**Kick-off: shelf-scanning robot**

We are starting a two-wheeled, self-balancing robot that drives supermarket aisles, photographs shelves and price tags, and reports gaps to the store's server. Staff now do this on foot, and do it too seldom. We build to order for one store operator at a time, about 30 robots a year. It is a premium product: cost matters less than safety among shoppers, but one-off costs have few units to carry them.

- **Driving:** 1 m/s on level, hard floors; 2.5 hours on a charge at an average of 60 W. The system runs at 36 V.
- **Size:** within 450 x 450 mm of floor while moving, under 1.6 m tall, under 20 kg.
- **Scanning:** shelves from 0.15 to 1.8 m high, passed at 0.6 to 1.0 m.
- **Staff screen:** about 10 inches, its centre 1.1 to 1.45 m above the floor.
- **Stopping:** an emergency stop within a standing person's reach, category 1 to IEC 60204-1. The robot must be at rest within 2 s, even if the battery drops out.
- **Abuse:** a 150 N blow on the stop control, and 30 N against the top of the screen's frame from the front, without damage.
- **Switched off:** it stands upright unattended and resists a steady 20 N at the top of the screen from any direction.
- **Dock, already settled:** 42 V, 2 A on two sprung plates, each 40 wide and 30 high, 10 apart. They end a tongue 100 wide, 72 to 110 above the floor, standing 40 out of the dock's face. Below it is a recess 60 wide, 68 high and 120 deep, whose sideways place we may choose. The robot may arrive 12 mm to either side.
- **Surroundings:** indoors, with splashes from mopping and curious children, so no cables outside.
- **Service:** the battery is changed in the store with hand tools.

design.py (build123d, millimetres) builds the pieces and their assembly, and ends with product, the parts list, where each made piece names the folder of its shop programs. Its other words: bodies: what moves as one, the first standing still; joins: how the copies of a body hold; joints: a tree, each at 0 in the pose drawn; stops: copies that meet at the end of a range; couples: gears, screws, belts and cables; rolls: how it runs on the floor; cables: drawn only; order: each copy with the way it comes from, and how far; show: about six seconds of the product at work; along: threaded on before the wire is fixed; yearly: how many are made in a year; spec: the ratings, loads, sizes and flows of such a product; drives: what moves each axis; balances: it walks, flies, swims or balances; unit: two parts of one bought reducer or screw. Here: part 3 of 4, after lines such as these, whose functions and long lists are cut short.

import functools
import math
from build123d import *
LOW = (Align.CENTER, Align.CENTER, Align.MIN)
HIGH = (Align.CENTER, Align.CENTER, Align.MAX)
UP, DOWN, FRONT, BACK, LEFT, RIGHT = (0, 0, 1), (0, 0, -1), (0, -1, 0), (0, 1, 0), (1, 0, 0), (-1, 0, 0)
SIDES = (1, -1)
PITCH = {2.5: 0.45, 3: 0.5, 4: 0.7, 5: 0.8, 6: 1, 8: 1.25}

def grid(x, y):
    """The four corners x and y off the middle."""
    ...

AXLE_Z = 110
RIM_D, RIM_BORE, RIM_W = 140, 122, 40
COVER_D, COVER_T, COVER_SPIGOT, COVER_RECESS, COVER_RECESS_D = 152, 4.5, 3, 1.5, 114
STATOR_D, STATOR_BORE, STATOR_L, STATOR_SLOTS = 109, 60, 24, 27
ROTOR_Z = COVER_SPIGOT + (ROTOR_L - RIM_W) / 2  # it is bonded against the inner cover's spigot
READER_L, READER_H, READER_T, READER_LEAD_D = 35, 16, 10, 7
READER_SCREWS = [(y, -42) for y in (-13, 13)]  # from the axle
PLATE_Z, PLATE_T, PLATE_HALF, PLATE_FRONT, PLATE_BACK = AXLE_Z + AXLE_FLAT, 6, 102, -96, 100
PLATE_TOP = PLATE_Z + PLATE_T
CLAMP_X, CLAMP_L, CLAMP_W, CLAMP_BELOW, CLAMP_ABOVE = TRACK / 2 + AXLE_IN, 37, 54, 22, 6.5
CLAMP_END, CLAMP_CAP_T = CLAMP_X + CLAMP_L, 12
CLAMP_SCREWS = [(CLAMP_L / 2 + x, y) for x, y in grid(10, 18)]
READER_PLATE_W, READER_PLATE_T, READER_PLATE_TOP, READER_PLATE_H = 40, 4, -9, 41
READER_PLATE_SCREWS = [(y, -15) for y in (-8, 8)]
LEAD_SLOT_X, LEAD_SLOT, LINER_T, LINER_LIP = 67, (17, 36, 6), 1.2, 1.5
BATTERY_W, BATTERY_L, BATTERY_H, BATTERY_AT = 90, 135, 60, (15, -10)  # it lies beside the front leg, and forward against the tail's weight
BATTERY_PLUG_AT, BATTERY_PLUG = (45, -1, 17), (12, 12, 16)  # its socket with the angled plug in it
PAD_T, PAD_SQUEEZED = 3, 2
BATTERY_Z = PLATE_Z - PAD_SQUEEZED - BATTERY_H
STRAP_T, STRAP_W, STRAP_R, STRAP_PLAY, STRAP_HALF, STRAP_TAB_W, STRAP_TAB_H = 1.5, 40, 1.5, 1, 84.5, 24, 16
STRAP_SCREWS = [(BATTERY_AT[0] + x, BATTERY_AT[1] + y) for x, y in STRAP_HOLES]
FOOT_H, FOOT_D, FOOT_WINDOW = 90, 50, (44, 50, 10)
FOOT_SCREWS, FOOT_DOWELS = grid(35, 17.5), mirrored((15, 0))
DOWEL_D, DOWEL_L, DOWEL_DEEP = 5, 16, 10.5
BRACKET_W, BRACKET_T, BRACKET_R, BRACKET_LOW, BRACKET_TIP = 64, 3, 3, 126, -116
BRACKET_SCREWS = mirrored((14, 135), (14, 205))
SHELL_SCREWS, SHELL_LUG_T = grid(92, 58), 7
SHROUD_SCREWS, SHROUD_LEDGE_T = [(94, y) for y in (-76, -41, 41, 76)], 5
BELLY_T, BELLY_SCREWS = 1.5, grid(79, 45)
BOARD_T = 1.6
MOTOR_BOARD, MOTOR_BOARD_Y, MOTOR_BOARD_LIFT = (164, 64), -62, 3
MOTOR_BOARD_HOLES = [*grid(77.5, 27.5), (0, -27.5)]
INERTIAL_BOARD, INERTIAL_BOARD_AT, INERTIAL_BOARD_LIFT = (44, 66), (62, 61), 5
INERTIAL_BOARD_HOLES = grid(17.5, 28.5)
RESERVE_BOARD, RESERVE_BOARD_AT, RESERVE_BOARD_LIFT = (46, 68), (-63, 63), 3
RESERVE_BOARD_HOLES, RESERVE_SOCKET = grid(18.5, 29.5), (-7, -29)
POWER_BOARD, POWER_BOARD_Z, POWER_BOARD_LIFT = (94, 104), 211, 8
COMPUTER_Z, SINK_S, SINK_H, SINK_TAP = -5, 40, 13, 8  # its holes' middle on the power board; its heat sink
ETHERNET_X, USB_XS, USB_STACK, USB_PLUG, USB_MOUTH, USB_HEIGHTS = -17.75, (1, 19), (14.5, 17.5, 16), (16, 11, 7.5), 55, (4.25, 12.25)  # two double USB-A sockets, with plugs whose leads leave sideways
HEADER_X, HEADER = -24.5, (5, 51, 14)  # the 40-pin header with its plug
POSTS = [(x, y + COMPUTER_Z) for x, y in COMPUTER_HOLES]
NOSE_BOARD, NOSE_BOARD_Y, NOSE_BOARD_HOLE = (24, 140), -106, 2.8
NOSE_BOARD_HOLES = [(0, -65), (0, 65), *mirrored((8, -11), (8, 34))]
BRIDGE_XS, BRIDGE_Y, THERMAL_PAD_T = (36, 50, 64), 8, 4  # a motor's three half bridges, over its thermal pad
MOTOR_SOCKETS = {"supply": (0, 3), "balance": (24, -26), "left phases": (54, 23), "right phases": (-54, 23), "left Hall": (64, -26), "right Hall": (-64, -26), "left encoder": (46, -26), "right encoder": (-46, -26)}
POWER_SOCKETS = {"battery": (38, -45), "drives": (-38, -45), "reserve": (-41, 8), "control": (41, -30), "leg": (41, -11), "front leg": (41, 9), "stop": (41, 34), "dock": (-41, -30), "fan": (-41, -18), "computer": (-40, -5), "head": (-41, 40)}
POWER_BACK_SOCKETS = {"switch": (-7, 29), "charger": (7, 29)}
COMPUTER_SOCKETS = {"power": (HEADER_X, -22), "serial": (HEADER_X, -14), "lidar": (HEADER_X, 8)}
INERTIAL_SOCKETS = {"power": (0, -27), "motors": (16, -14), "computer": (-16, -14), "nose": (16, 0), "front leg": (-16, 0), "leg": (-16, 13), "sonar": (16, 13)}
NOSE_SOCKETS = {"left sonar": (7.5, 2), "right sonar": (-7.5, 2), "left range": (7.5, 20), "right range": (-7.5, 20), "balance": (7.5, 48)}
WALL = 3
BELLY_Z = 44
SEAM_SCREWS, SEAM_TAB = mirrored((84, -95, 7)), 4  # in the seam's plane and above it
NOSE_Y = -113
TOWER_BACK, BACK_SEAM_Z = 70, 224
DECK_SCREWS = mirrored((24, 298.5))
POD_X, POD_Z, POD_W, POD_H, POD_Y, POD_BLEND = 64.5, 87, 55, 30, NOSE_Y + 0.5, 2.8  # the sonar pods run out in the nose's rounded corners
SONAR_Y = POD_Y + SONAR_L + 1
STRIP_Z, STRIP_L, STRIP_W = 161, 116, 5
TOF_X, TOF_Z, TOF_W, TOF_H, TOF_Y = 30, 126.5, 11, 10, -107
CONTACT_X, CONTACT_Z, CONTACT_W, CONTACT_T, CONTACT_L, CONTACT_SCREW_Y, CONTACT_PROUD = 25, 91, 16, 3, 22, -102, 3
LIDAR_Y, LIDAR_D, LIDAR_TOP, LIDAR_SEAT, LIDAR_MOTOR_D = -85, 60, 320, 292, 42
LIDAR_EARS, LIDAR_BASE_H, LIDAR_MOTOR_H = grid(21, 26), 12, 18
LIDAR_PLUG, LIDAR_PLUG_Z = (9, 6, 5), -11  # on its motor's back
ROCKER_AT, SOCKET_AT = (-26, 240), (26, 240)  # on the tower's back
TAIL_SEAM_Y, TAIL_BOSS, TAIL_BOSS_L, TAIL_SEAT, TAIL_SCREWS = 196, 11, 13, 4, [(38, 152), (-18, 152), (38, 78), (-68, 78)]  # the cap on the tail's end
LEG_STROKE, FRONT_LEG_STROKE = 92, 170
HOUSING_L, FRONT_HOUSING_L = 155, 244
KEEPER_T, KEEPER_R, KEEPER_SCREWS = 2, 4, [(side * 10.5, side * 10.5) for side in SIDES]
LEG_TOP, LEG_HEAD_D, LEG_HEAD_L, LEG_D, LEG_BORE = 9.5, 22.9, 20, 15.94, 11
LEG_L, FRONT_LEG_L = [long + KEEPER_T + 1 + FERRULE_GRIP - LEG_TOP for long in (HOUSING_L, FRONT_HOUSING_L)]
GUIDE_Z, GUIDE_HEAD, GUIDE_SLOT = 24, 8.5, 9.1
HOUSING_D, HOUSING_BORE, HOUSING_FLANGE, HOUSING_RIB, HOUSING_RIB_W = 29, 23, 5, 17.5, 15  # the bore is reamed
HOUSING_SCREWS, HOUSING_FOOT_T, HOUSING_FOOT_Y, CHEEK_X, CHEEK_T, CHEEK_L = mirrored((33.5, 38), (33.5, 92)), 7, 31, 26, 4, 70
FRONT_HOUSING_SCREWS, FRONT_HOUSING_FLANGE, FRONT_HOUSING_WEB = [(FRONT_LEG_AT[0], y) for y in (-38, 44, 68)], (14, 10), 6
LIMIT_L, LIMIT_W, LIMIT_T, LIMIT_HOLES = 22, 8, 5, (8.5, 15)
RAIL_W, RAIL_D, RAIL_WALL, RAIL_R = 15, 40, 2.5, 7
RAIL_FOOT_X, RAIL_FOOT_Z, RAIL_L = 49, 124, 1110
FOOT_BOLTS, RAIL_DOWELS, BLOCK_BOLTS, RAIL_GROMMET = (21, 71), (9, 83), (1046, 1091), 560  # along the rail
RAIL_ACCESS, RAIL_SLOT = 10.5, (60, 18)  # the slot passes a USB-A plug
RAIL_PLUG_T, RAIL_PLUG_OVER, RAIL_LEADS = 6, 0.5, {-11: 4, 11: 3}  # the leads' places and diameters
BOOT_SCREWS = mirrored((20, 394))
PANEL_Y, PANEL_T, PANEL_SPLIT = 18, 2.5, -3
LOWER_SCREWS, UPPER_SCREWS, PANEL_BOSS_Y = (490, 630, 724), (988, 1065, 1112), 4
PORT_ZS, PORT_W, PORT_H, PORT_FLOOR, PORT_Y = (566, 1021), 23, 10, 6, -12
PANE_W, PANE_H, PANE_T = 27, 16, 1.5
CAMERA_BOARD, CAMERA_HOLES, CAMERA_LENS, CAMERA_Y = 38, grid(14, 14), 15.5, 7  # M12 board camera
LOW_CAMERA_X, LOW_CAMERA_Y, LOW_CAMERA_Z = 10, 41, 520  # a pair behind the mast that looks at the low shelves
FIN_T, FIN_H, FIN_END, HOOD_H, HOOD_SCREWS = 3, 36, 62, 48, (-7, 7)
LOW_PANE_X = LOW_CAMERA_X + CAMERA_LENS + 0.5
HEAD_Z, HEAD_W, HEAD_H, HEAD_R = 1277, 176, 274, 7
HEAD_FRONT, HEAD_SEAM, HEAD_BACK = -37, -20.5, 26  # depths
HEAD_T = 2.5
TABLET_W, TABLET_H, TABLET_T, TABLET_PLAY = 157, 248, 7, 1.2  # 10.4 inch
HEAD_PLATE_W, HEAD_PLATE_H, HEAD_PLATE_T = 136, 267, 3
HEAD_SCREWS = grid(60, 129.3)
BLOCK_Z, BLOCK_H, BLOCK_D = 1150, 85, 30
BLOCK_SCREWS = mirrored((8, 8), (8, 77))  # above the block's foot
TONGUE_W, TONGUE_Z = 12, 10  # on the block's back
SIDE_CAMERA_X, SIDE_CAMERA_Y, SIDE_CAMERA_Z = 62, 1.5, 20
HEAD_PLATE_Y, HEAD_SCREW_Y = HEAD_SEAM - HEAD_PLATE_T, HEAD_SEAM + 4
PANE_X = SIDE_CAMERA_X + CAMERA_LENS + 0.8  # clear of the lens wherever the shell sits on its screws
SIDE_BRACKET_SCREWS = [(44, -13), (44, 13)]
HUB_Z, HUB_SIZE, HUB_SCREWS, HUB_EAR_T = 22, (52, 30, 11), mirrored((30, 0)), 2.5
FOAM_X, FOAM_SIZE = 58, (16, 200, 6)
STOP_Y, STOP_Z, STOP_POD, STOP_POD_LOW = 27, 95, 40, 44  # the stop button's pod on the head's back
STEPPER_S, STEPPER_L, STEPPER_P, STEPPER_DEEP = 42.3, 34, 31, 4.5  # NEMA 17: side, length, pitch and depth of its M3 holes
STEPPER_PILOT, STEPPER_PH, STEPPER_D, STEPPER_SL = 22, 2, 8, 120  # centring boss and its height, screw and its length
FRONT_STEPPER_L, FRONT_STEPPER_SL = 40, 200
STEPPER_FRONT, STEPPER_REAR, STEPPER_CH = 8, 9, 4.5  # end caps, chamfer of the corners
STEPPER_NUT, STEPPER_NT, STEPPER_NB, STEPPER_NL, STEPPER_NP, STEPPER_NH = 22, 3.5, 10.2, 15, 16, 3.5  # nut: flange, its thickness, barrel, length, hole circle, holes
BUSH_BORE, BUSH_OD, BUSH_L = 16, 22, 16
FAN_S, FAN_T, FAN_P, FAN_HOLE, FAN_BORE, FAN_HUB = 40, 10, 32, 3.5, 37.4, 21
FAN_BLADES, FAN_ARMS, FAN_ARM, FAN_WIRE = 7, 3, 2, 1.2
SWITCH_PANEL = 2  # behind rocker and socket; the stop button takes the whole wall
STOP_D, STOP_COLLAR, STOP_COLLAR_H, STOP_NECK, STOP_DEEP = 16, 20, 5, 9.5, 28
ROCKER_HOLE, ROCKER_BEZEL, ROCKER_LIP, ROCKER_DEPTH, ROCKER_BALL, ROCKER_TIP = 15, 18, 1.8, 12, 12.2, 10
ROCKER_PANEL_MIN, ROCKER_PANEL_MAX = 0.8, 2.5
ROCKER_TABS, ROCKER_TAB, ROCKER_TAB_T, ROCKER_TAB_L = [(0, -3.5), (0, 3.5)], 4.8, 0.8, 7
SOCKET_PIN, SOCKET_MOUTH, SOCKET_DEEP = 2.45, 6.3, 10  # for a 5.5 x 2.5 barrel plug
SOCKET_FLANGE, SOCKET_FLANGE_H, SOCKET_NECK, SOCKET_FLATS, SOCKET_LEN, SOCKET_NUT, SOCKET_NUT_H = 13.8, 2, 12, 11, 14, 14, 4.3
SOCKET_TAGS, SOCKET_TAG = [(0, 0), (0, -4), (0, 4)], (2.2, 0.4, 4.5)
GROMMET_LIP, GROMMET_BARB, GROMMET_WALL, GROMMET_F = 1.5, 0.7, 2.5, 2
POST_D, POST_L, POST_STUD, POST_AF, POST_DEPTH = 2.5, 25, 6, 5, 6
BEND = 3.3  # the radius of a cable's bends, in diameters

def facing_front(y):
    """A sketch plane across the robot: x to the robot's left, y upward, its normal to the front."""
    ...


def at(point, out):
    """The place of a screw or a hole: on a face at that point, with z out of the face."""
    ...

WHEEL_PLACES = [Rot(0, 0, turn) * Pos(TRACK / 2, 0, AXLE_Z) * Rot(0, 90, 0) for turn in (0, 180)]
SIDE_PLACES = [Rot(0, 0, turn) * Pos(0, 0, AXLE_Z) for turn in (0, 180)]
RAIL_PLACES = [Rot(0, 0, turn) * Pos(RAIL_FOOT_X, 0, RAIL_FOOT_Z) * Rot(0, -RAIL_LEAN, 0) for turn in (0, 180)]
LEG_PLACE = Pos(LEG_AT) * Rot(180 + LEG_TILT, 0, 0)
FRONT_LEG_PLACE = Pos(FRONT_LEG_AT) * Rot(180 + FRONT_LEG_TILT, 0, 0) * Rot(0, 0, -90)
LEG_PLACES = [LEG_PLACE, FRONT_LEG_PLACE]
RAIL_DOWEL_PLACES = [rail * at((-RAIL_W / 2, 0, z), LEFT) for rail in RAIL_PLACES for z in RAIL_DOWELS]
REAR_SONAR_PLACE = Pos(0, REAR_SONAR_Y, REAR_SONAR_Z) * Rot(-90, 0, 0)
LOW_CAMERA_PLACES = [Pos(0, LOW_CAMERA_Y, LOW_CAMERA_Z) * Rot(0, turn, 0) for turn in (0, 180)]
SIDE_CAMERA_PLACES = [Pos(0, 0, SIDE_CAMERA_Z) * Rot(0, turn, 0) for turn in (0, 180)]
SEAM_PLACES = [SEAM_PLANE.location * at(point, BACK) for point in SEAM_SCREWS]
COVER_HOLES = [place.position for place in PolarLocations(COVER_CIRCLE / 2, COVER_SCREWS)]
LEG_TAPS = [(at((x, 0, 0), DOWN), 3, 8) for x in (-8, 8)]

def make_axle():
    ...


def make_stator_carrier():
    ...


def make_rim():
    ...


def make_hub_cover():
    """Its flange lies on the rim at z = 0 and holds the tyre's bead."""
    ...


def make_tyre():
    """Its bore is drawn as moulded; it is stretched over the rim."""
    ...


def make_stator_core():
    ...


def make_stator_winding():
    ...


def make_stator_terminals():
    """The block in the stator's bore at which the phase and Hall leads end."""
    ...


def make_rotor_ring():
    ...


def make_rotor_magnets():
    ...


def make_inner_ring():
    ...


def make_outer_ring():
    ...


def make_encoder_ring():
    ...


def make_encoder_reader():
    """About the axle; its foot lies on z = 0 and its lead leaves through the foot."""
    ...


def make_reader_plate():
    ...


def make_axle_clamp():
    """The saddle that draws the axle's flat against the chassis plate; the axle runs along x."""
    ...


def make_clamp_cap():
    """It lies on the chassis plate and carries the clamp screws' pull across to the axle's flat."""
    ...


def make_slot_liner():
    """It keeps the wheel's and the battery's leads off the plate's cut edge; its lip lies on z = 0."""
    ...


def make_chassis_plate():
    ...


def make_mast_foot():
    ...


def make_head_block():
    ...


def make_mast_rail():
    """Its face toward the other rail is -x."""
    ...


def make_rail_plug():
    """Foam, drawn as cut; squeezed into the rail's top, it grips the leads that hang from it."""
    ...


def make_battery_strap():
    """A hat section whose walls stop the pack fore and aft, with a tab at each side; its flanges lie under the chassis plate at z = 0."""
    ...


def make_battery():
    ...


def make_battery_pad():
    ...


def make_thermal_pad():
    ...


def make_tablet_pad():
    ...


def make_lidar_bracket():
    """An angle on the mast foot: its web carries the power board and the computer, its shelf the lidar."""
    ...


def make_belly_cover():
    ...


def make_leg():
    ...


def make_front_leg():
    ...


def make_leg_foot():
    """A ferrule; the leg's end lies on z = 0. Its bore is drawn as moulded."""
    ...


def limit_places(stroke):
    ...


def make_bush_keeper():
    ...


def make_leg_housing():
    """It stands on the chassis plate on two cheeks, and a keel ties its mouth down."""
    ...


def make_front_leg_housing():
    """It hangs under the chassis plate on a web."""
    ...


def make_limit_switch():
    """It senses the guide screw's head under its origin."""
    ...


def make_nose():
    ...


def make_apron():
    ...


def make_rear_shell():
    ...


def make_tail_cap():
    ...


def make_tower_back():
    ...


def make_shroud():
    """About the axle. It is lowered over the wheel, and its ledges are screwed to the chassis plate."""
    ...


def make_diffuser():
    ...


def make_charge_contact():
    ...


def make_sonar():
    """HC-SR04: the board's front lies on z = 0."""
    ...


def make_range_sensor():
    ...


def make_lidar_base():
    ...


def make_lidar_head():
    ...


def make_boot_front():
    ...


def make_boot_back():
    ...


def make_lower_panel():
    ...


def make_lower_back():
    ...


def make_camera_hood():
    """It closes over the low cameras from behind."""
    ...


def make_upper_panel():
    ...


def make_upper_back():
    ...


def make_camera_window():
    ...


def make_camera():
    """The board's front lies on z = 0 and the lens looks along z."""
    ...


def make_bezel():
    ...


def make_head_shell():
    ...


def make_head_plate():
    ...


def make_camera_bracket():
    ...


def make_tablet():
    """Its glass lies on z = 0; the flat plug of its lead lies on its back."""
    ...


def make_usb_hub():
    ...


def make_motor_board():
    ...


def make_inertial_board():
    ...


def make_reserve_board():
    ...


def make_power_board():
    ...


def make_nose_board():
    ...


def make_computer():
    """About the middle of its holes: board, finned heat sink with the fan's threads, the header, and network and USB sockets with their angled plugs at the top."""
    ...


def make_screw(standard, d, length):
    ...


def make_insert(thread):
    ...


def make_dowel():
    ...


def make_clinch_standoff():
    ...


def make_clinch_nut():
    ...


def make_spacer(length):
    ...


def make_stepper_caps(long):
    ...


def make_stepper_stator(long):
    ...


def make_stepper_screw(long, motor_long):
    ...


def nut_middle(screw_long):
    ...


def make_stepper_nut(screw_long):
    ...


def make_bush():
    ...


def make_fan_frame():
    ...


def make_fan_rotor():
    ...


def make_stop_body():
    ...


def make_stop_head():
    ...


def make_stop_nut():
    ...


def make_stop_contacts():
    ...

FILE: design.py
def make_rocker_body():
    r = ROCKER_HOLE / 2 - 0.15
    with BuildPart() as body:
        Cylinder(ROCKER_BEZEL / 2, ROCKER_LIP, align=LOW)
        fillet(body.edges().group_by(Axis.Z)[-1], ROCKER_LIP / 2)
        Cylinder(r, ROCKER_DEPTH, align=HIGH)
        with BuildSketch(Plane.XZ):
            for s in (-1, 1):
                with BuildLine():
                    Polyline((s * (r - 1), -ROCKER_PANEL_MIN), (s * (r + 0.15), -ROCKER_PANEL_MIN), (s * (r + 0.9), -ROCKER_PANEL_MAX - 0.4), (s * (r - 0.2), -ROCKER_DEPTH + 1), (s * (r - 1), -ROCKER_DEPTH + 1), close=True)
                make_face()
        extrude(amount=2.5, both=True)  # sprung wings: their slope grips the hole's back edge at any panel thickness
        Sphere(ROCKER_BALL / 2 + 0.2, mode=Mode.SUBTRACT)  # the seat that the rocker tips in
        with Locations(*[(x, y, 0.5 - ROCKER_DEPTH) for x, y in ROCKER_TABS]):
            Box(ROCKER_TAB, ROCKER_TAB_T, ROCKER_TAB_L + 0.5, align=HIGH)
        with Locations(*[Location((x, y, 3 - ROCKER_DEPTH - ROCKER_TAB_L), (90, 0, 0)) for x, y in ROCKER_TABS]):
            Cylinder(ROCKER_TAB / 6, 2, mode=Mode.SUBTRACT)
    return body.part


def make_rocker_key():
    r, up = ROCKER_BALL / 2, ROCKER_LIP - 0.2
    with BuildPart() as rocker:
        with Locations(Location((0, 0, 0), (ROCKER_TIP, 0, 0))):
            Sphere(r)  # a ball cut to a rocker, so that it tips in its seat without a gap
            with Locations((0, 0, -r / 2)):
                Box(2 * r, 2 * r, r, align=HIGH, mode=Mode.SUBTRACT)
            for side, align in ((1, Align.MIN), (-1, Align.MAX)):
                with Locations(Location((0, 0, up), (side * ROCKER_TIP, 0, 0))):
                    Box(3 * r, 3 * r, 2 * r, align=(Align.CENTER, align, Align.MIN), mode=Mode.SUBTRACT)
            with Locations(Location((0, 0, up), (ROCKER_TIP, 0, 0))):
                with Locations((0, r / 2, 0)):
                    Box(r / 12, r / 3, 0.4, mode=Mode.SUBTRACT)  # I
            with Locations(Location((0, 0, up), (-ROCKER_TIP, 0, 0))):
                with Locations((0, -r / 2, 0)):
                    Torus(r / 6, r / 24, mode=Mode.SUBTRACT)  # O
    return rocker.part


def make_socket_body():
    with BuildPart() as body:
        Cylinder(SOCKET_NECK / 2, SOCKET_LEN, align=HIGH)
        Box(SOCKET_NECK, SOCKET_FLATS, 2 * SOCKET_LEN, mode=Mode.INTERSECT)  # two flats keep it from turning
        Cylinder(SOCKET_FLANGE / 2, SOCKET_FLANGE_H, align=LOW)
        chamfer(body.edges().group_by(Axis.Z)[-1], 0.5)
        with Locations((0, 0, SOCKET_FLANGE_H)):
            Cylinder(SOCKET_MOUTH / 2, SOCKET_DEEP, align=HIGH, mode=Mode.SUBTRACT)
    return body.part


def make_socket_metal():
    wide, thick, long = SOCKET_TAG
    with BuildPart() as metal:
        with Locations((0, 0, SOCKET_FLANGE_H - SOCKET_DEEP)):
            Cylinder(SOCKET_PIN / 2, SOCKET_DEEP - 1, align=LOW)
        fillet(metal.edges().group_by(Axis.Z)[-1], 0.3 * SOCKET_PIN)
        for x, y in SOCKET_TAGS:
            with Locations((x, y, -SOCKET_LEN - long / 2)):
                Box(wide, thick, long)
            with Locations(Location((x, y, -SOCKET_LEN - 0.65 * long), (90, 0, 0))):
                Cylinder(0.28 * wide, 2, mode=Mode.SUBTRACT)  # wire eye
    return metal.part


def make_socket_nut():
    with BuildPart() as nut:
        with BuildSketch(Plane.XY.offset(-SWITCH_PANEL)):
            RegularPolygon(SOCKET_NUT / 2, 6, major_radius=False, rotation=30)
            Circle(SOCKET_NECK / 2 + 0.02, mode=Mode.SUBTRACT)
        extrude(amount=-SOCKET_NUT_H)
    return nut.part


def make_grommet():
    """It is split, and goes round the leads after they are drawn in; the rail's face lies on z = 0."""
    long, wide = RAIL_SLOT
    with BuildPart() as grommet:
        for grow, low, high in ((GROMMET_LIP, 0, GROMMET_F), (0, -RAIL_WALL, RAIL_WALL), (GROMMET_BARB, -RAIL_WALL - 1.5, 1.5)):
            with BuildSketch(Plane.XY.offset(low)):
                SlotOverall(long + 2 * grow, wide + 2 * grow)
                SlotOverall(long - 2 * GROMMET_WALL, wide - 2 * GROMMET_WALL, mode=Mode.SUBTRACT)
                Rectangle(long, 0.4, align=(Align.MIN, Align.CENTER), mode=Mode.SUBTRACT)
            extrude(amount=high)
    return grommet.part


def make_post():
    with BuildPart() as standoff:
        Cylinder(0.59 * POST_AF, POST_L, align=LOW)
        chamfer(standoff.edges().filter_by(GeomType.CIRCLE), 0.08 * POST_AF)  # turned ends, which cut the hexagon's corners
        with BuildSketch():
            RegularPolygon(POST_AF / 2, 6, major_radius=False, rotation=30)
        extrude(amount=POST_L, mode=Mode.INTERSECT)
        with Locations((0, 0, POST_L)):
            Cylinder(POST_D / 2, POST_DEPTH, align=HIGH, mode=Mode.SUBTRACT)  # female thread, at its major diameter
        Cylinder(POST_D / 2 - 0.65 * PITCH[POST_D], 1.5 * PITCH[POST_D], align=HIGH)  # undercut
        with Locations((0, 0, -1.5 * PITCH[POST_D])):
            Cylinder(POST_D / 2, POST_STUD - 1.5 * PITCH[POST_D], align=HIGH)  # stud
        chamfer(standoff.edges().group_by(Axis.Z)[0], 0.6 * PITCH[POST_D])
    return standoff.part


# ---- Places of the pieces that carry others

COVER_PLACES = [wheel * Rot(flip, 0, 0) * Pos(0, 0, RIM_W / 2) for wheel in WHEEL_PLACES for flip in (180, 0)]  # inner, outer
READER_PLACES = [side * Pos(CLAMP_END, 0, 0) * Plane.YZ.location for side in SIDE_PLACES]
RAIL_PLUG_PLACES = [rail * Pos(0, 0, RAIL_L - RAIL_PLUG_T) * Rot(0, 0, turn) for rail, turn in zip(RAIL_PLACES, (0, 180))]
MOTOR_BOARD_PLACE = Pos(0, MOTOR_BOARD_Y, PLATE_TOP + MOTOR_BOARD_LIFT)
INERTIAL_BOARD_PLACE = Pos(*INERTIAL_BOARD_AT, PLATE_TOP + INERTIAL_BOARD_LIFT)
RESERVE_BOARD_PLACE = Pos(*RESERVE_BOARD_AT, PLATE_TOP + RESERVE_BOARD_LIFT)
POWER_BOARD_PLACE = facing_front(-FOOT_D / 2 - POWER_BOARD_LIFT).location * Pos(0, POWER_BOARD_Z)
COMPUTER_PLACE = POWER_BOARD_PLACE * Pos(0, COMPUTER_Z, BOARD_T + POST_L)
NOSE_BOARD_PLACE = facing_front(NOSE_BOARD_Y + BOARD_T).location * Pos(0, STRIP_Z)
FAN_PLACE = COMPUTER_PLACE * Pos(0, 0, BOARD_T + SINK_H)
LIDAR_PLACE = Pos(0, LIDAR_Y, LIDAR_SEAT)
HEAD_PLACE = Pos(0, 0, HEAD_Z)
HUB_PLACE = HEAD_PLACE * Pos(0, HEAD_SEAM, HUB_Z) * Rot(-90, 0, 0)
TABLET_PLACE = HEAD_PLACE * facing_front(HEAD_FRONT + HEAD_T).location
STOP_PLACE = HEAD_PLACE * Pos(0, STOP_Y, STOP_Z)
ROCKER_PLACE, SOCKET_PLACE = [Pos(x, TOWER_BACK, z) * Rot(-90, 0, 0) for x, z in (ROCKER_AT, SOCKET_AT)]
BATTERY_PLACE = Pos(*BATTERY_AT, BATTERY_Z)
SONAR_PLACES = [*[facing_front(SONAR_Y).location * Pos(side * POD_X, POD_Z) for side in SIDES], REAR_SONAR_PLACE]
TOF_PLACES = [facing_front(TOF_Y).location * Pos(side * TOF_X, TOF_Z) for side in SIDES]
CONTACT_PLACES = [Pos(side * CONTACT_X, CONTACT_SCREW_Y, CONTACT_Z - CONTACT_T / 2) for side in SIDES]
CAMERA_PLACES = [*[facing_front(CAMERA_Y).location * Pos(0, z) for z in PORT_ZS], *[HEAD_PLACE * place * Pos(SIDE_CAMERA_X, SIDE_CAMERA_Y, 0) * Plane.YZ.location for place in SIDE_CAMERA_PLACES],
                 *[place * Pos(LOW_CAMERA_X, 0, 0) * Plane.YZ.location for place in LOW_CAMERA_PLACES]]
PANE_PLACES = [*[facing_front(PORT_Y + 1.5 + PANE_T).location * Pos(0, z) for z in PORT_ZS], *[HEAD_PLACE * place * Pos(PANE_X, SIDE_CAMERA_Y, 0) * Rot(0, 90, 0) for place in SIDE_CAMERA_PLACES],
               *[place * Pos(LOW_PANE_X, 0, 0) * Plane.YZ.location for place in LOW_CAMERA_PLACES]]
LEG_MOTOR_PLACES = [place * Rot(0, 0, 180) for place in LEG_PLACES]
MOUTH_PLACES = [place * Pos(0, 0, long) for place, long in zip(LEG_PLACES, (HOUSING_L, FRONT_HOUSING_L))]
LIMIT_PLACES = [leg * place for leg, stroke in zip(LEG_PLACES, (LEG_STROKE, FRONT_LEG_STROKE)) for place in limit_places(stroke)]
OVER = Rot(180, 0, 0)
NUT_PLACES = [place * Pos(0, 0, LEG_TOP + nut_middle(long) + STEPPER_NL / 2 - 1.5 - STEPPER_NT) * OVER for place, long in zip(LEG_PLACES, (STEPPER_SL, FRONT_STEPPER_SL))]  # the barrel stands in the leg


# ---- Cables


def lead(d, start, first, *rest):
    """A cable that leaves one socket straight for a length, rounds the corners, and runs straight into the other: corners, length, socket."""
    *corners, last, end = rest
    points = [start.position, (start * Pos(0, 0, first)).position, *map(Vector, corners), (end * Pos(0, 0, last)).position, end.position]
    through = [(points[0], (points[1] - points[0]).normalized())]
    for before, corner, after in zip(points, points[1:], points[2:]):
        into, out = (corner - before).normalized(), (after - corner).normalized()
        half = math.radians(into.get_angle(out)) / 2
        if half > 0.002:
            reach, r = BEND * d * math.tan(half), BEND * d
            middle = [(corner + (out - into).normalized() * (r / math.cos(half) - r), (into + out).normalized())] * (half > 0.5)
            through += [(corner - into * reach, into), *middle, (corner + out * reach, out)]
    through.append((points[-1], (points[-1] - points[-2]).normalized()))
    return {"d": d, "finish": "black rubber", "through": [["base", [round(v, 2) for v in point], [round(v, 4) for v in heading]] for point, heading in through]}


def sockets(place, named, z=BOARD_T, turn=Location()):
    return {name: place * Pos(x, y, z) * turn for name, (x, y) in named.items()}


POWER, MOTOR, INERTIAL = sockets(POWER_BOARD_PLACE, POWER_SOCKETS), sockets(MOTOR_BOARD_PLACE, MOTOR_SOCKETS), sockets(INERTIAL_BOARD_PLACE, INERTIAL_SOCKETS)
NOSE, POWER_BACK, HOST = sockets(NOSE_BOARD_PLACE, NOSE_SOCKETS, 0, OVER), sockets(POWER_BOARD_PLACE, POWER_BACK_SOCKETS, 0, OVER), sockets(COMPUTER_PLACE, COMPUTER_SOCKETS, BOARD_T + HEADER[2])
USB = [COMPUTER_PLACE * at((x - side * USB_PLUG[0] / 2, USB_MOUTH + USB_PLUG[1] / 2, BOARD_T + z), (-side, 0, 0)) for x, side in zip(USB_XS, SIDES) for z in USB_HEIGHTS]
HUB_BELOW = [HUB_PLACE * at((x, HUB_SIZE[1] / 2, 6), BACK) for x in (18, 0, -18)]
HUB_BEHIND, HUB_ABOVE = [HUB_PLACE * Pos(x, 2, HUB_SIZE[2]) for x in (18, -18)], HUB_PLACE * at((0, -HUB_SIZE[1] / 2, 6), FRONT)
PHASES, HALLS = [[place * at((24, side * y, z), RIGHT) for place, side in zip(WHEEL_PLACES, SIDES)] for y, z in ((1.9, -6.5), (-2.6, -7.5))]
READERS = [place * at((0, READER_SCREWS[0][1], READER_PLATE_T), DOWN) for place in READER_PLACES]
LIMITS = [place * at((side * LIMIT_W / 2, 4, LIMIT_T / 2), (side, 0, 0)) for place, side in zip(LIMIT_PLACES, (-1, 1, 1, -1))]
SONARS, RANGES = [place * at((0, -5, -BOARD_T - 6), DOWN) for place in SONAR_PLACES], [place * at((0, 4, -BOARD_T - 4), DOWN) for place in TOF_PLACES]
CONTACTS = [at((side * CONTACT_X, NOSE_Y - CONTACT_PROUD + CONTACT_L - 2.5, CONTACT_Z + CONTACT_T / 2), UP) for side in SIDES]
CAMERAS = [*[place * at((0, side * 4.5, -BOARD_T - 2.4), (0, side, 0)) for place, side in zip(CAMERA_PLACES, (-1, 1))], *[place * at((0, 0, -BOARD_T - 4.4), DOWN) for place in CAMERA_PLACES[2:4]],
           *[place * at((-4.5, 0, -BOARD_T - 2.4), RIGHT) for place in CAMERA_PLACES[4:]]]
BATTERY_LEAD, FAN_LEAD = BATTERY_PLACE * Pos(BATTERY_PLUG_AT) * Pos(BATTERY_PLUG[0] - 4, 0, BATTERY_PLUG[2]), FAN_PLACE * Pos(0, -FAN_S / 2, FAN_WIRE / 2) * Rot(90, 0, 0)
LEG_LEADS = [place * at((0, 1 - STEPPER_S / 2, 0.6 * STEPPER_REAR - long), FRONT) for place, long in zip(LEG_MOTOR_PLACES, (STEPPER_L, FRONT_STEPPER_L))]
STOP_LEAD, ROCKER_LEAD, SOCKET_LEAD = [place * at((0, 0, -deep), DOWN) for place, deep in ((STOP_PLACE, STOP_DEEP), (ROCKER_PLACE, ROCKER_DEPTH), (SOCKET_PLACE, SOCKET_LEN + SOCKET_TAG[2]))]
RESERVE_LEAD = RESERVE_BOARD_PLACE * Pos(*RESERVE_SOCKET, BOARD_T)
RAIL_TOPS = [[(place * Pos(0, y, z)).position for z in (-70, 20)] for y in RAIL_LEADS for place in RAIL_PLUG_PLACES]
LIDAR_LEAD, TABLET_LEAD = LIDAR_PLACE * at((0, LIDAR_MOTOR_D / 2 - 1 + LIDAR_PLUG[1], LIDAR_PLUG_Z), BACK), TABLET_PLACE * at((0, 98, -TABLET_T - 2.5), FRONT)
# Rails
#   36 V, 15 A fuse: battery (own protection board) -> 2 x 1.5 mm2 -> power board; charged at 42 V 2 A through a diode and a 3 A fuse, from the socket or the two dock contacts
#   36 V reserve, 15 A fuse: reserve board's 0.625 F, with 4.7 kilohm across it -> 2 x 1 mm2 -> power board, behind the main fuse. If the pack or its fuse drops out, it feeds all rails for one stop, below 30 V without the head's 12 V
#   36 V legs, 3 A fuse: ahead of the relay -> a transistor that the stop button shuts -> both leg drivers
#   36 V drives, 12 A peak: relay -> a transistor of 5 milliohm at most, with a second one and a 22 ohm PTC beside it for the precharge -> motor board, which makes its own 12 V, 5 V and 3.3 V
#   12 V, 3.5 A: power board's converter -> relay coil, stop timers, fan, and up the right rail to the USB hub (tablet and three cameras), which is cut off when the 36 V supply falls below 30 V
#   5 V, 4 A: power board's converter -> computer (lidar, three cameras), inertial board (limit switches, rear sonar) and nose board (light, range sensors)
# Loads, each with its driver or input and its cable
#   wheel motors, 0.8 N m an ampere, 5.6 A rated and 15 A peak: the motor board's two bridges; 3 x 1 mm2 in PTFE and a five-core Hall lead through each hollow axle. They have no brakes
#   wheel encoders: the motor board's counters; four cores each
#   leg motors, 1 A: the power board's two TMC2130, whose current the inertial board sets and whose stall it reads; four cores each. Their screws lock themselves. Two limit switches a leg: inertial board; three cores each
#   stop button, stop category 1: either of its two contacts cuts the legs' rail and drops GO, a wire to the motor board, at once; four cores down the right rail.
#     With its own six-axis sensor and full torque that board brakes, and has the robot on its heel within 1.9 s. Whatever the software does, one timer shuts both of the drives' transistors after 2 s, and another drops the relay after 2.7 s
#   a charger's plug, or a balance controller that resets, stops the drives in the same way. The inertial board reads plug, dock, button, switch and the rails behind relay and transistor; eighteen cores
#   power switch: starts both converters; opened, it has the robot park before they stop; two cores. Fan, on the computer's heat sink: 12 V; two cores
#   front sonars and range sensors: nose board; rear sonar: inertial board; four and five cores. Motor board (with GO), nose board and computer: serial links to the inertial board
#   lidar: the computer's header; lower and low side cameras: its USB; upper and head cameras and tablet: the hub, whose uplink runs down the left rail
# The lead from inertial board to motor board has JST ZH plugs, which fit no other socket. The four-way JST PH sockets of motor, inertial and nose board all have 5 V on pin 1 and ground on pin 4
# The head's 12 V lead has a latched Molex Micro-Fit 3.0 plug, which fits no other socket. The only two-way JST XH sockets are the 42 V inputs of charge socket and dock
# Switch and charge socket plug into the power board's back, between the rails. Their leads, the rear sonar's and those of lidar and front shells have slack, and are plugged while these are held off their seats
# Board plugs, cable ties, the leads' labels, the solder on the charge contacts and the sealant in the axles' mouths are not drawn
CABLES = [
    lead(6, BATTERY_LEAD, 31, (69, -13, 133), (78, -52, 154), (61, -70, 161), 22, POWER["battery"]),
    lead(5, MOTOR["left phases"], 38, (61, -9, 158), (69, 1.9, 110), 24, PHASES[0]),
    lead(5, MOTOR["right phases"], 35, (-61, -10, 165), (-67, 1.9, 110), 24, PHASES[1]),
    lead(3, MOTOR["left Hall"], 17, (79, -52, 146), (63, -12, 130), (64, -2.6, 110), 24, HALLS[0]),
    lead(3, MOTOR["right Hall"], 16, (-69, -25, 157), (-70, -2.6, 110), 24, HALLS[1]),
    lead(6, POWER["drives"], 31, (-15, -63, 157), 20, MOTOR["supply"]),
    lead(5, POWER["reserve"], 36, (-51, -61, 188), (-61, -19, 178), 39, RESERVE_LEAD),
    lead(3, MOTOR["left encoder"], 15, (58, -59, 153), (75, -3, 151), (70, 7, 126), (76, 5, 78), 12, READERS[0]),
    lead(3, MOTOR["right encoder"], 16, (-65, -34, 157), (-71, -10, 119), (-76, -2, 81), 10, READERS[1]),
    lead(4, USB[3], 20, (42, -48, 269), (17, -30, 272), (8, -15, 280), (7, -5, 321), (19, -6, 500), (21, -4, 600), (24, -2, 667), (35, -3, 695), (35, -10, 760), *RAIL_TOPS[0], 14, HUB_BELOW[0]),
    lead(4, POWER["head"], 24, (-23, -55, 264), (-14, -31, 273), (-6, -10, 281), (-7, -8, 321), (-19, -6, 500), (-21, -4, 600), (-24, -2, 667), (-35, -3, 695), (-35, -10, 760), *RAIL_TOPS[1], 14, HUB_BELOW[2]),
    lead(3, POWER["stop"], 19, (12, -48, 262), (6, -25, 271), (0, 0, 281), (-4, 5, 320), (-16, 7, 450), (-21, 5, 540), (-22, 4, 600), (-24, 3, 667), (-34, 3, 696), (-36, 9, 760), *RAIL_TOPS[3], (-13, 13, 1309), 5, STOP_LEAD),
    lead(3, USB[1], 21, (-18, -50, 271), (-10, -32, 274), (-2, -10, 280), (-4, -5, 320), (-11, 10, 479), 45, CAMERAS[0]),
    lead(3, USB[2], 14, (38, -50, 266), (16, -30, 268), (7, -3, 279), (7, 1, 320), (7, 0, 490), 33, CAMERAS[4]),
    lead(3, USB[0], 14, (-16, -45, 265), (-13, -33, 267), (-9, -1, 277), (-10, 0, 320), (-9, -2, 490), 35, CAMERAS[5]),
    lead(3, CAMERAS[1], 3, (7, 12, 1049), (12, 13, 1235), 5, HUB_BELOW[1]),
    lead(3, CAMERAS[2], 18, (19, 3, 1297), 2, HUB_BEHIND[0]),
    lead(3, CAMERAS[3], 18, (-19, 3, 1297), 2, HUB_BEHIND[1]),
    lead(3, HUB_ABOVE, 9, 3, TABLET_LEAD),
    lead(3, LIDAR_LEAD, 14, (-42, -40, 281), (-51, -65, 229), (-39, -97, 231), 19, HOST["lidar"]),
    lead(4, POWER["computer"], 55, 15, HOST["power"]),
    lead(5, POWER["control"], 28, (77, -57, 181), (69, -1, 182), 34, INERTIAL["power"]),
    lead(4, POWER["leg"], 23, (65, -55, 188), (64, 11, 185), (44, 33, 179), 13, LEG_LEADS[0]),
    lead(4, POWER["front leg"], 25, (44, -61, 189), (70, -16, 192), (68, 24, 179), (41, 89, 150), (34, 153, 150), 15, LEG_LEADS[1]),
    lead(3, POWER_BACK["charger"], 57, (12, 35, 183), (33, 34, 198), 12, SOCKET_LEAD),
    lead(3, POWER_BACK["switch"], 56, (-13, 34, 183), (-31, 35, 200), 17, ROCKER_LEAD),
    lead(1.2, POWER["fan"] * Pos(0, 1), 13, (-30, -67, 179), 17, FAN_LEAD * Pos(0.7, 0)),
    lead(1.2, POWER["fan"] * Pos(0, -1), 11, (-31, -69, 177), 5, FAN_LEAD * Pos(-0.7, 0)),
    lead(2.5, NOSE["left range"], 17, 9, RANGES[0]),
    lead(2.5, NOSE["right range"], 16, 11, RANGES[1]),
    lead(2.5, NOSE["left sonar"], 14, (43, -100, 120), (56, -86, 97), 12, SONARS[0]),
    lead(2.5, NOSE["right sonar"], 14, (-32, -99, 119), (-50, -88, 98), 13, SONARS[1]),
    lead(2, POWER["dock"] * Pos(0, -1.25), 14, (-15, -79, 156), (14, -99, 126), 9, CONTACTS[0]),
    lead(2, POWER["dock"] * Pos(0, 1.25), 15, (-34, -73, 163), (-25, -100, 134), 9, CONTACTS[1]),
    lead(2.5, INERTIAL["motors"], 15, (82, -22, 156), (54, -65, 148), 15, MOTOR["balance"]),
    lead(2.5, INERTIAL["computer"], 19, (27, 41, 155), (-56, 25, 163), (-69, -39, 176), (-46, -80, 189), 14, HOST["serial"]),
    lead(2.5, INERTIAL["nose"], 38, (89, 0, 165), (64, -61, 165), (50, -76, 201), (45, -89, 249), (20, -87, 218), 14, NOSE["balance"]),
    lead(2.5, INERTIAL["leg"] * Pos(0, -2), 12, (23, 85, 184), 22, LIMITS[0]),
    lead(2.5, INERTIAL["leg"] * Pos(0, 2), 19, (37, 100, 140), (29, 139, 119), 20, LIMITS[1]),
    lead(2.5, INERTIAL["front leg"] * Pos(0, 2), 14, (24, 54, 149), (-28, 51, 149), (-41, 102, 145), 13, LIMITS[2]),
    lead(2.5, INERTIAL["front leg"] * Pos(0, -2), 15, (25, 46, 147), (-56, 25, 138), (-63, 17, 130), (-65, 0, 110), 6, LIMITS[3]),
    lead(2.5, INERTIAL["sonar"], 18, (47, 82, 156), (37, 101, 153), (29, 146, 146), 10, SONARS[2]),
]

if __name__ == "__main__":
    assembly = Compound(children=[
        Pos(0, 0, PLATE_Z) * make_chassis_plate(),  # Chassis plate-1
        *[place * piece for piece in [make_axle()] for place in WHEEL_PLACES],  # Axle
        *[place * piece for piece in [make_stator_carrier()] for place in WHEEL_PLACES],  # Stator carrier
        *[place * piece for piece in [make_stator_core()] for place in WHEEL_PLACES],  # Stator core
        *[place * piece for piece in [make_stator_winding()] for place in WHEEL_PLACES],  # Stator winding
        *[place * Pos(0, 0, -STATOR_L / 2) * piece for piece in [make_stator_terminals()] for place in WHEEL_PLACES],  # Stator terminals
        *[place * Pos(0, 0, ROTOR_Z) * piece for piece in [make_rotor_ring()] for place in WHEEL_PLACES],  # Rotor ring
        *[place * Pos(0, 0, ROTOR_Z) * piece for piece in [make_rotor_magnets()] for place in WHEEL_PLACES],  # Rotor magnets
        *[place * piece for piece in [make_rim()] for place in WHEEL_PLACES],  # Rim
        *[place * piece for piece in [make_tyre()] for place in WHEEL_PLACES],  # Tyre
        *[place * piece for piece in [make_hub_cover()] for place in COVER_PLACES],  # Hub cover
        *[place * Pos(0, 0, COVER_RECESS) * piece for piece in [make_inner_ring()] for place in COVER_PLACES],  # Bearing inner ring
        *[place * Pos(0, 0, COVER_RECESS) * piece for piece in [make_outer_ring()] for place in COVER_PLACES],  # Bearing outer ring
        *[place * Pos(p.X, p.Y, COVER_T - 0.12) * make_screw("ISO10642", 4, 16) for place in COVER_PLACES for p in COVER_HOLES],  # Cover screw
        *[place * Pos(0, 0, COVER_T) * piece for piece in [make_encoder_ring()] for place in COVER_PLACES[::2]],  # Encoder ring
        *[place * Pos(CLAMP_X, 0, 0) * piece for piece in [make_axle_clamp()] for place in SIDE_PLACES],  # Axle clamp
        *[place * Pos(CLAMP_X, 0, PLATE_TOP - AXLE_Z) * piece for piece in [make_clamp_cap()] for place in SIDE_PLACES],  # Clamp cap
        *[Pos(side * LEAD_SLOT_X, 0, PLATE_TOP) * piece for piece in [make_slot_liner()] for side in SIDES],  # Slot liner
        *[place * Pos(CLAMP_X + x, y, PLATE_TOP + CLAMP_CAP_T - AXLE_Z) * make_screw("ISO4762", 8, 35) for place in SIDE_PLACES for x, y in CLAMP_SCREWS],  # Clamp screw
        *[place * piece for piece in [make_reader_plate()] for place in READER_PLACES],  # Reader plate
        *[place * Pos(x, y, READER_PLATE_T - 0.12) * make_screw("ISO10642", 4, 12) for place in READER_PLACES for x, y in READER_PLATE_SCREWS],  # Reader plate screw
        *[place * Pos(0, 0, READER_PLATE_T) * piece for piece in [make_encoder_reader()] for place in READER_PLACES],  # Encoder reader
        *[place * Pos(x, y, READER_PLATE_T + READER_T - 3.2) * make_screw("ISO4762", 3, 10) for place in READER_PLACES for x, y in READER_SCREWS],  # Reader screw
        Pos(0, 0, PLATE_TOP) * make_mast_foot(),  # Mast foot-1
        *[Pos(x, y, PLATE_TOP + DOWEL_DEEP - DOWEL_L) * piece for piece in [make_dowel()] for x, y in FOOT_DOWELS],  # Dowel
        *[place * Pos(0, 0, -DOWEL_DEEP) * piece for piece in [make_dowel()] for place in RAIL_DOWEL_PLACES],  # Rail dowel
        *[at((x, y, PLATE_Z + 0.13), DOWN) * make_screw("ISO10642", 6, 20) for x, y in FOOT_SCREWS],  # Foot screw
        *[place * piece for piece in [make_mast_rail()] for place in RAIL_PLACES],  # Mast rail
        *[place * at((RAIL_WALL - RAIL_W / 2, 0, z), LEFT) * make_screw("ISO7380", 5, 12) for place in RAIL_PLACES for z in FOOT_BOLTS + BLOCK_BOLTS],  # Rail screw
        *[place * Pos(-RAIL_W / 2, 0, RAIL_GROMMET) * Rot(0, -90, 0) * piece for piece in [make_grommet()] for place in RAIL_PLACES],  # Grommet
        *[place * piece for piece in [make_rail_plug()] for place in RAIL_PLUG_PLACES],  # Rail plug
        Pos(0, 0, BLOCK_Z) * make_head_block(),  # Head block-1
        BATTERY_PLACE * make_battery(),  # Battery-1
        *[Pos(*BATTERY_AT, PLATE_Z - PAD_T) * Pos(side * 22, 0) * piece for piece in [make_battery_pad()] for side in SIDES],  # Battery pad
        Pos(*BATTERY_AT, PLATE_Z) * make_battery_strap(),  # Battery strap-1
        *[at((x, y, PLATE_Z - STRAP_T), DOWN) * make_screw("ISO4762", 4, 8) for x, y in STRAP_SCREWS],  # Strap screw
        LEG_PLACE * make_leg_housing(),  # Leg housing-1
        LEG_PLACE * Pos(0, 0, LEG_TOP) * make_leg(),  # Leg-1
        LEG_MOTOR_PLACES[0] * make_stepper_caps(STEPPER_L),  # Leg motor caps-1

        LEG_PLACE * make_stepper_stator(STEPPER_L),  # Leg motor stator-1
        LEG_PLACE * make_stepper_screw(STEPPER_SL, STEPPER_L),  # Lead screw-1
        NUT_PLACES[0] * make_stepper_nut(STEPPER_SL),  # Lead nut-1
        *[Pos(x, y, PLATE_TOP + HOUSING_FOOT_T) * make_screw("ISO4762", 4, 12) for x, y in HOUSING_SCREWS],  # Housing screw
        FRONT_LEG_PLACE * make_front_leg_housing(),  # Front leg housing-1
        FRONT_LEG_PLACE * Pos(0, 0, LEG_TOP) * make_front_leg(),  # Front leg-1
        LEG_MOTOR_PLACES[1] * make_stepper_caps(FRONT_STEPPER_L),  # Front leg motor caps-1
        FRONT_LEG_PLACE * make_stepper_stator(FRONT_STEPPER_L),  # Front leg motor stator-1
        FRONT_LEG_PLACE * make_stepper_screw(FRONT_STEPPER_SL, FRONT_STEPPER_L),  # Front lead screw-1
        NUT_PLACES[1] * make_stepper_nut(FRONT_STEPPER_SL),  # Front lead nut-1
        *[Pos(x, y, PLATE_Z) * piece for piece in [make_insert(4)] for x, y in FRONT_HOUSING_SCREWS],  # Front housing insert
        *[Pos(x, y, PLATE_TOP - 0.12) * make_screw("ISO10642", 4, 12) for x, y in FRONT_HOUSING_SCREWS],  # Front housing screw
        *[place * Pos(0, 0, -BUSH_L) * piece for piece in [make_bush()] for place in MOUTH_PLACES],  # Leg bush
        *[place * piece for piece in [make_bush_keeper()] for place in MOUTH_PLACES],  # Bush keeper
        *[place * Pos(x, y, KEEPER_T) * make_screw("TAPPING", 2.9, 9.5) for place in MOUTH_PLACES for x, y in KEEPER_SCREWS],  # Keeper screw
        *[place * Pos(0, 0, LEG_TOP + long) * piece for piece in [make_leg_foot()] for place, long in zip(LEG_PLACES, (LEG_L, FRONT_LEG_L))],  # Leg foot
        *[place * Pos(0, 0, LEG_TOP - STEPPER_NT) * tap[0] * make_screw("ISO4762", 3, 10) for place in LEG_PLACES for tap in LEG_TAPS],  # Nut screw
        *[place * at((0, -LEG_HEAD_D / 2, GUIDE_Z), FRONT) * make_screw("ISO4762", 5, 6) for place in LEG_PLACES],  # Guide screw
        *[place * Pos(x, y, HOUSING_FLANGE) * make_screw("ISO4762", 3, 8) for place in LEG_PLACES for x, y in grid(STEPPER_P / 2, STEPPER_P / 2)],  # Leg motor screw
        *[place * piece for piece in [make_limit_switch()] for place in LIMIT_PLACES],  # Limit switch
        *[place * Pos(0, y, LIMIT_T) * make_screw("TAPPING", 2.2, 9.5) for place in LIMIT_PLACES for y in LIMIT_HOLES],  # Limit screw
        MOTOR_BOARD_PLACE * make_motor_board(),  # Motor board-1
        *[Pos(side * BRIDGE_XS[1], MOTOR_BOARD_Y + BRIDGE_Y, PLATE_TOP) * piece for piece in [make_thermal_pad()] for side in SIDES],  # Thermal pad
        *[MOTOR_BOARD_PLACE * Pos(x, y, -MOTOR_BOARD_LIFT) * piece for piece in [make_spacer(MOTOR_BOARD_LIFT)] for x, y in MOTOR_BOARD_HOLES],  # Motor board spacer
        *[MOTOR_BOARD_PLACE * Pos(x, y, BOARD_T) * make_screw("ISO4762", 3, 10) for x, y in MOTOR_BOARD_HOLES],  # Motor board screw
        INERTIAL_BOARD_PLACE * make_inertial_board(),  # Inertial board-1
        *[INERTIAL_BOARD_PLACE * Pos(x, y, -INERTIAL_BOARD_LIFT) * piece for piece in [make_spacer(INERTIAL_BOARD_LIFT)] for x, y in INERTIAL_BOARD_HOLES],  # Inertial board spacer
        *[INERTIAL_BOARD_PLACE * Pos(x, y, BOARD_T) * make_screw("ISO4762", 3, 12) for x, y in INERTIAL_BOARD_HOLES],  # Inertial board screw
        RESERVE_BOARD_PLACE * make_reserve_board(),  # Reserve board-1
        *[RESERVE_BOARD_PLACE * Pos(x, y, -RESERVE_BOARD_LIFT) * piece for piece in [make_spacer(RESERVE_BOARD_LIFT)] for x, y in RESERVE_BOARD_HOLES],  # Reserve board spacer
        *[RESERVE_BOARD_PLACE * Pos(x, y, BOARD_T) * make_screw("ISO4762", 3, 10) for x, y in RESERVE_BOARD_HOLES],  # Reserve board screw
        FAN_PLACE * make_fan_frame(),  # Fan frame-1
        FAN_PLACE * make_fan_rotor(),  # Fan rotor-1
        *[FAN_PLACE * Pos(x, y, FAN_T) * make_screw("ISO4762", 3, 16) for x, y in grid(FAN_P / 2, FAN_P / 2)],  # Fan screw
        Location() * make_lidar_bracket(),  # Lidar bracket-1
        *[at((x, -FOOT_D / 2 - BRACKET_T, z), FRONT) * make_screw("ISO7380", 4, 10) for x, z in BRACKET_SCREWS],  # Bracket screw
        *[POWER_BOARD_PLACE * Pos(x, y, -POWER_BOARD_LIFT) * piece for piece in [make_clinch_standoff()] for x, y in POSTS],  # Clinch standoff
        POWER_BOARD_PLACE * make_power_board(),  # Power board-1
        *[POWER_BOARD_PLACE * Pos(x, y, BOARD_T) * piece for piece in [make_post()] for x, y in POSTS],  # Computer post
        COMPUTER_PLACE * make_computer(),  # Computer-1
        *[POWER_BOARD_PLACE * Pos(x, y, 2 * BOARD_T + POST_L) * make_screw("ISO4762", POST_D, 6) for x, y in POSTS],  # Computer screw
        LIDAR_PLACE * make_lidar_base(),  # Lidar base-1
        LIDAR_PLACE * make_lidar_head(),  # Lidar head-1
        *[LIDAR_PLACE * Pos(x, y, LIDAR_BASE_H - 3) * make_screw("ISO4762", 3, 12) for x, y in LIDAR_EARS],  # Lidar screw
        *[place * piece for piece in [make_shroud()] for place in SIDE_PLACES],  # Shroud
        *[place * Pos(x, y, PLATE_TOP + SHROUD_LEDGE_T - AXLE_Z) * make_screw("ISO4762", 4, 10) for place in SIDE_PLACES for x, y in SHROUD_SCREWS],  # Shroud screw
        Location() * make_nose(),  # Nose-1
        Location() * make_apron(),  # Apron-1
        Location() * make_rear_shell(),  # Rear shell-1
        Location() * make_tail_cap(),  # Tail cap-1
        *[at((x, TAIL_SEAM_Y + TAIL_SEAT, z), BACK) * make_screw("TAPPING", 2.9, 13) for x, z in TAIL_SCREWS],  # Tail screw
        Location() * make_tower_back(),  # Tower back-1
        *[place * piece for piece in [make_insert(3)] for place in SEAM_PLACES],  # Seam insert
        *[place * Pos(0, 0, SEAM_TAB) * make_screw("ISO4762", 3, 10) for place in SEAM_PLACES],  # Seam screw
        *[at((x, 0, z), BACK) * piece for piece in [make_insert(3)] for x, z in DECK_SCREWS],  # Deck insert
        *[at((x, 6, z), BACK) * make_screw("ISO4762", 3, 12) for x, z in DECK_SCREWS],  # Deck screw
        *[at((x, y, PLATE_Z - SHELL_LUG_T), DOWN) * make_screw("ISO4762", 4, 12) for x, y in SHELL_SCREWS],  # Shell screw
        Pos(0, 0, BELLY_Z - BELLY_T) * make_belly_cover(),  # Belly cover-1
        *[at((x, y, BELLY_Z), DOWN) * piece for piece in [make_insert(4)] for x, y in BELLY_SCREWS],  # Belly insert
        *[at((x, y, BELLY_Z - BELLY_T), DOWN) * make_screw("ISO7380", 4, 8) for x, y in BELLY_SCREWS],  # Belly screw
        facing_front(NOSE_Y + WALL).location * Pos(0, STRIP_Z) * make_diffuser(),  # Diffuser-1
        NOSE_BOARD_PLACE * make_nose_board(),  # Nose board-1
        *[NOSE_BOARD_PLACE * Pos(x, y) * OVER * make_screw("TAPPING", 2.2, 6.5) for x, y in NOSE_BOARD_HOLES],  # Nose board screw
        *[place * piece for piece in [make_sonar()] for place in SONAR_PLACES],  # Sonar
        *[place * piece for piece in [make_range_sensor()] for place in TOF_PLACES],  # Range sensor
        *[place * piece for piece in [make_charge_contact()] for place in CONTACT_PLACES],  # Charge contact
        *[place * Pos(0, 0, CONTACT_T) * make_screw("TAPPING", 2.9, 9.5) for place in CONTACT_PLACES],  # Contact screw
        STOP_PLACE * make_stop_body(),  # Stop button body-1
        STOP_PLACE * make_stop_head(),  # Stop button head-1
        STOP_PLACE * Pos(0, 0, SWITCH_PANEL - HEAD_T) * make_stop_nut(),  # Stop button nut-1
        STOP_PLACE * make_stop_contacts(),  # Stop button contacts-1
        ROCKER_PLACE * make_rocker_body(),  # Power switch body-1
        ROCKER_PLACE * make_rocker_key(),  # Power switch rocker-1
        SOCKET_PLACE * make_socket_body(),  # Charge socket body-1
        SOCKET_PLACE * make_socket_metal(),  # Charge socket metal-1
        SOCKET_PLACE * make_socket_nut(),  # Charge socket nut-1
        Location() * make_boot_front(),  # Boot front-1
        Location() * make_boot_back(),  # Boot back-1
        *[at((x, -4, z), FRONT) * make_screw("TAPPING", 2.9, 13) for x, z in BOOT_SCREWS],  # Boot screw
        Location() * make_lower_panel(),  # Lower panel-1
        Location() * make_lower_back(),  # Lower back-1
        Location() * make_camera_hood(),  # Camera hood-1
        *[at((0, FIN_END + PANEL_T, LOW_CAMERA_Z + z), BACK) * make_screw("TAPPING", 2.9, 9.5) for z in HOOD_SCREWS],  # Hood screw
        Location() * make_upper_panel(),  # Upper panel-1
        Location() * make_upper_back(),  # Upper back-1
        *[at((0, PANEL_BOSS_Y + 3, z), BACK) * make_screw("TAPPING", 2.9, 13) for z in LOWER_SCREWS + UPPER_SCREWS],  # Panel screw
        at((0, PANEL_Y, BLOCK_Z + TONGUE_Z), BACK) * make_screw("ISO7380", 4, 16),  # Tongue screw-1
        *[place * piece for piece in [make_camera()] for place in CAMERA_PLACES],  # Camera
        *[place * Pos(x, y, -BOARD_T) * OVER * make_screw("TAPPING", 2.2, 6.5) for place in CAMERA_PLACES[:2] for x, y in CAMERA_HOLES],  # Camera screw
        *[place * Pos(x, y) * make_screw("TAPPING", 2.2, 6.5) for place in CAMERA_PLACES[2:] for x, y in CAMERA_HOLES],  # Camera screw
        *[place * piece for piece in [make_camera_window()] for place in PANE_PLACES],  # Camera window
        HEAD_PLACE * facing_front(HEAD_SEAM).location * make_head_plate(),  # Head plate-1
        *[at((x, HEAD_PLATE_Y, BLOCK_Z + z), FRONT) * make_screw("ISO7380", 4, 10) for x, z in BLOCK_SCREWS],  # Head plate screw
        *[HEAD_PLACE * place * piece for piece in [make_camera_bracket()] for place in SIDE_CAMERA_PLACES],  # Camera bracket
        *[HEAD_PLACE * place * at((x, HEAD_PLATE_Y, z), FRONT) * make_screw("TAPPING", 2.9, 9.5) for place in SIDE_CAMERA_PLACES for x, z in SIDE_BRACKET_SCREWS],  # Camera bracket screw
        *[HUB_PLACE * Pos(x, y, -HEAD_PLATE_T) * OVER * piece for piece in [make_clinch_nut()] for x, y in HUB_SCREWS],  # Clinch nut
        HUB_PLACE * make_usb_hub(),  # USB hub-1
        *[HUB_PLACE * Pos(x, y, HUB_EAR_T) * make_screw("ISO4762", 3, 8) for x, y in HUB_SCREWS],  # USB hub screw
        *[HEAD_PLACE * facing_front(HEAD_PLATE_Y).location * Pos(side * FOAM_X, 0) * piece for piece in [make_tablet_pad()] for side in SIDES],  # Tablet pad
        TABLET_PLACE * make_tablet(),  # Tablet-1
        HEAD_PLACE * make_bezel(),  # Bezel-1
        HEAD_PLACE * make_head_shell(),  # Head shell-1
        *[HEAD_PLACE * at((x, HEAD_PLATE_Y, z), BACK) * piece for piece in [make_insert(3)] for x, z in HEAD_SCREWS],  # Head insert
        *[HEAD_PLACE * at((x, HEAD_SCREW_Y, z), BACK) * make_screw("ISO4762", 3, 12) for x, z in HEAD_SCREWS],  # Head screw
    ])


def some(name, first, last=None):
    """The copies name-first to name-last."""
    return [f"{name}-{k}" for k in range(first, (last or first) + 1)]


def made(name, material, finish, **more):
    return {name: {"folder": name.lower().replace(" ", "_"), "material": material, "finish": finish, **more}}


def unit(bought, *parts):
    """The parts of one bought unit: name, material, finish, grams and perhaps threads."""
    return {name: {"bought": bought, "material": material, "finish": finish, "grams": grams, **({"threads": threads} if threads else {})} for name, material, finish, grams, *threads in parts}


def thread(male, d, pitch, start, end, x=0, y=0):
    return {"male": male, "d": d, "pitch": pitch, "from": [x, y, start], "to": [x, y, end]}


def way(place, axis=UP):
    """That axis of a placed piece, in the product."""
    return [round(v, 4) for v in (place * Pos(axis)).position - place.position]


def put(copies, side=None, travel=30):
    return {"put": copies, **({"from": list(side), "travel": travel} if side else {})}


def group(name, *steps):
    return {"group": name, "steps": list(steps)}


def against(side):
    return [-v for v in side]


def wheel_body(k):
    covers = 2 * k - 1, 2 * k
    return [*[f"{name}-{k}" for name in ("Rim", "Tyre", "Rotor ring", "Rotor magnets", "Encoder ring")], *some("Hub cover", *covers), *some("Bearing outer ring", *covers), *some("Cover screw", 12 * k - 11, 12 * k)]


def wheel_joins(k):
    return [[f"Stator carrier-{k}", f"Axle-{k}", "press"], [f"Stator core-{k}", f"Stator carrier-{k}", "glue"], [f"Rotor ring-{k}", f"Rim-{k}", "glue"], [f"Tyre-{k}", f"Rim-{k}", "press"], [f"Encoder ring-{k}", f"Hub cover-{2 * k - 1}", "glue"],
            *[[f"Bearing outer ring-{c}", f"Hub cover-{c}", "press"] for c in (2 * k - 1, 2 * k)], *[[f"Bearing inner ring-{c}", f"Axle-{k}", "press"] for c in (2 * k - 1, 2 * k)]]
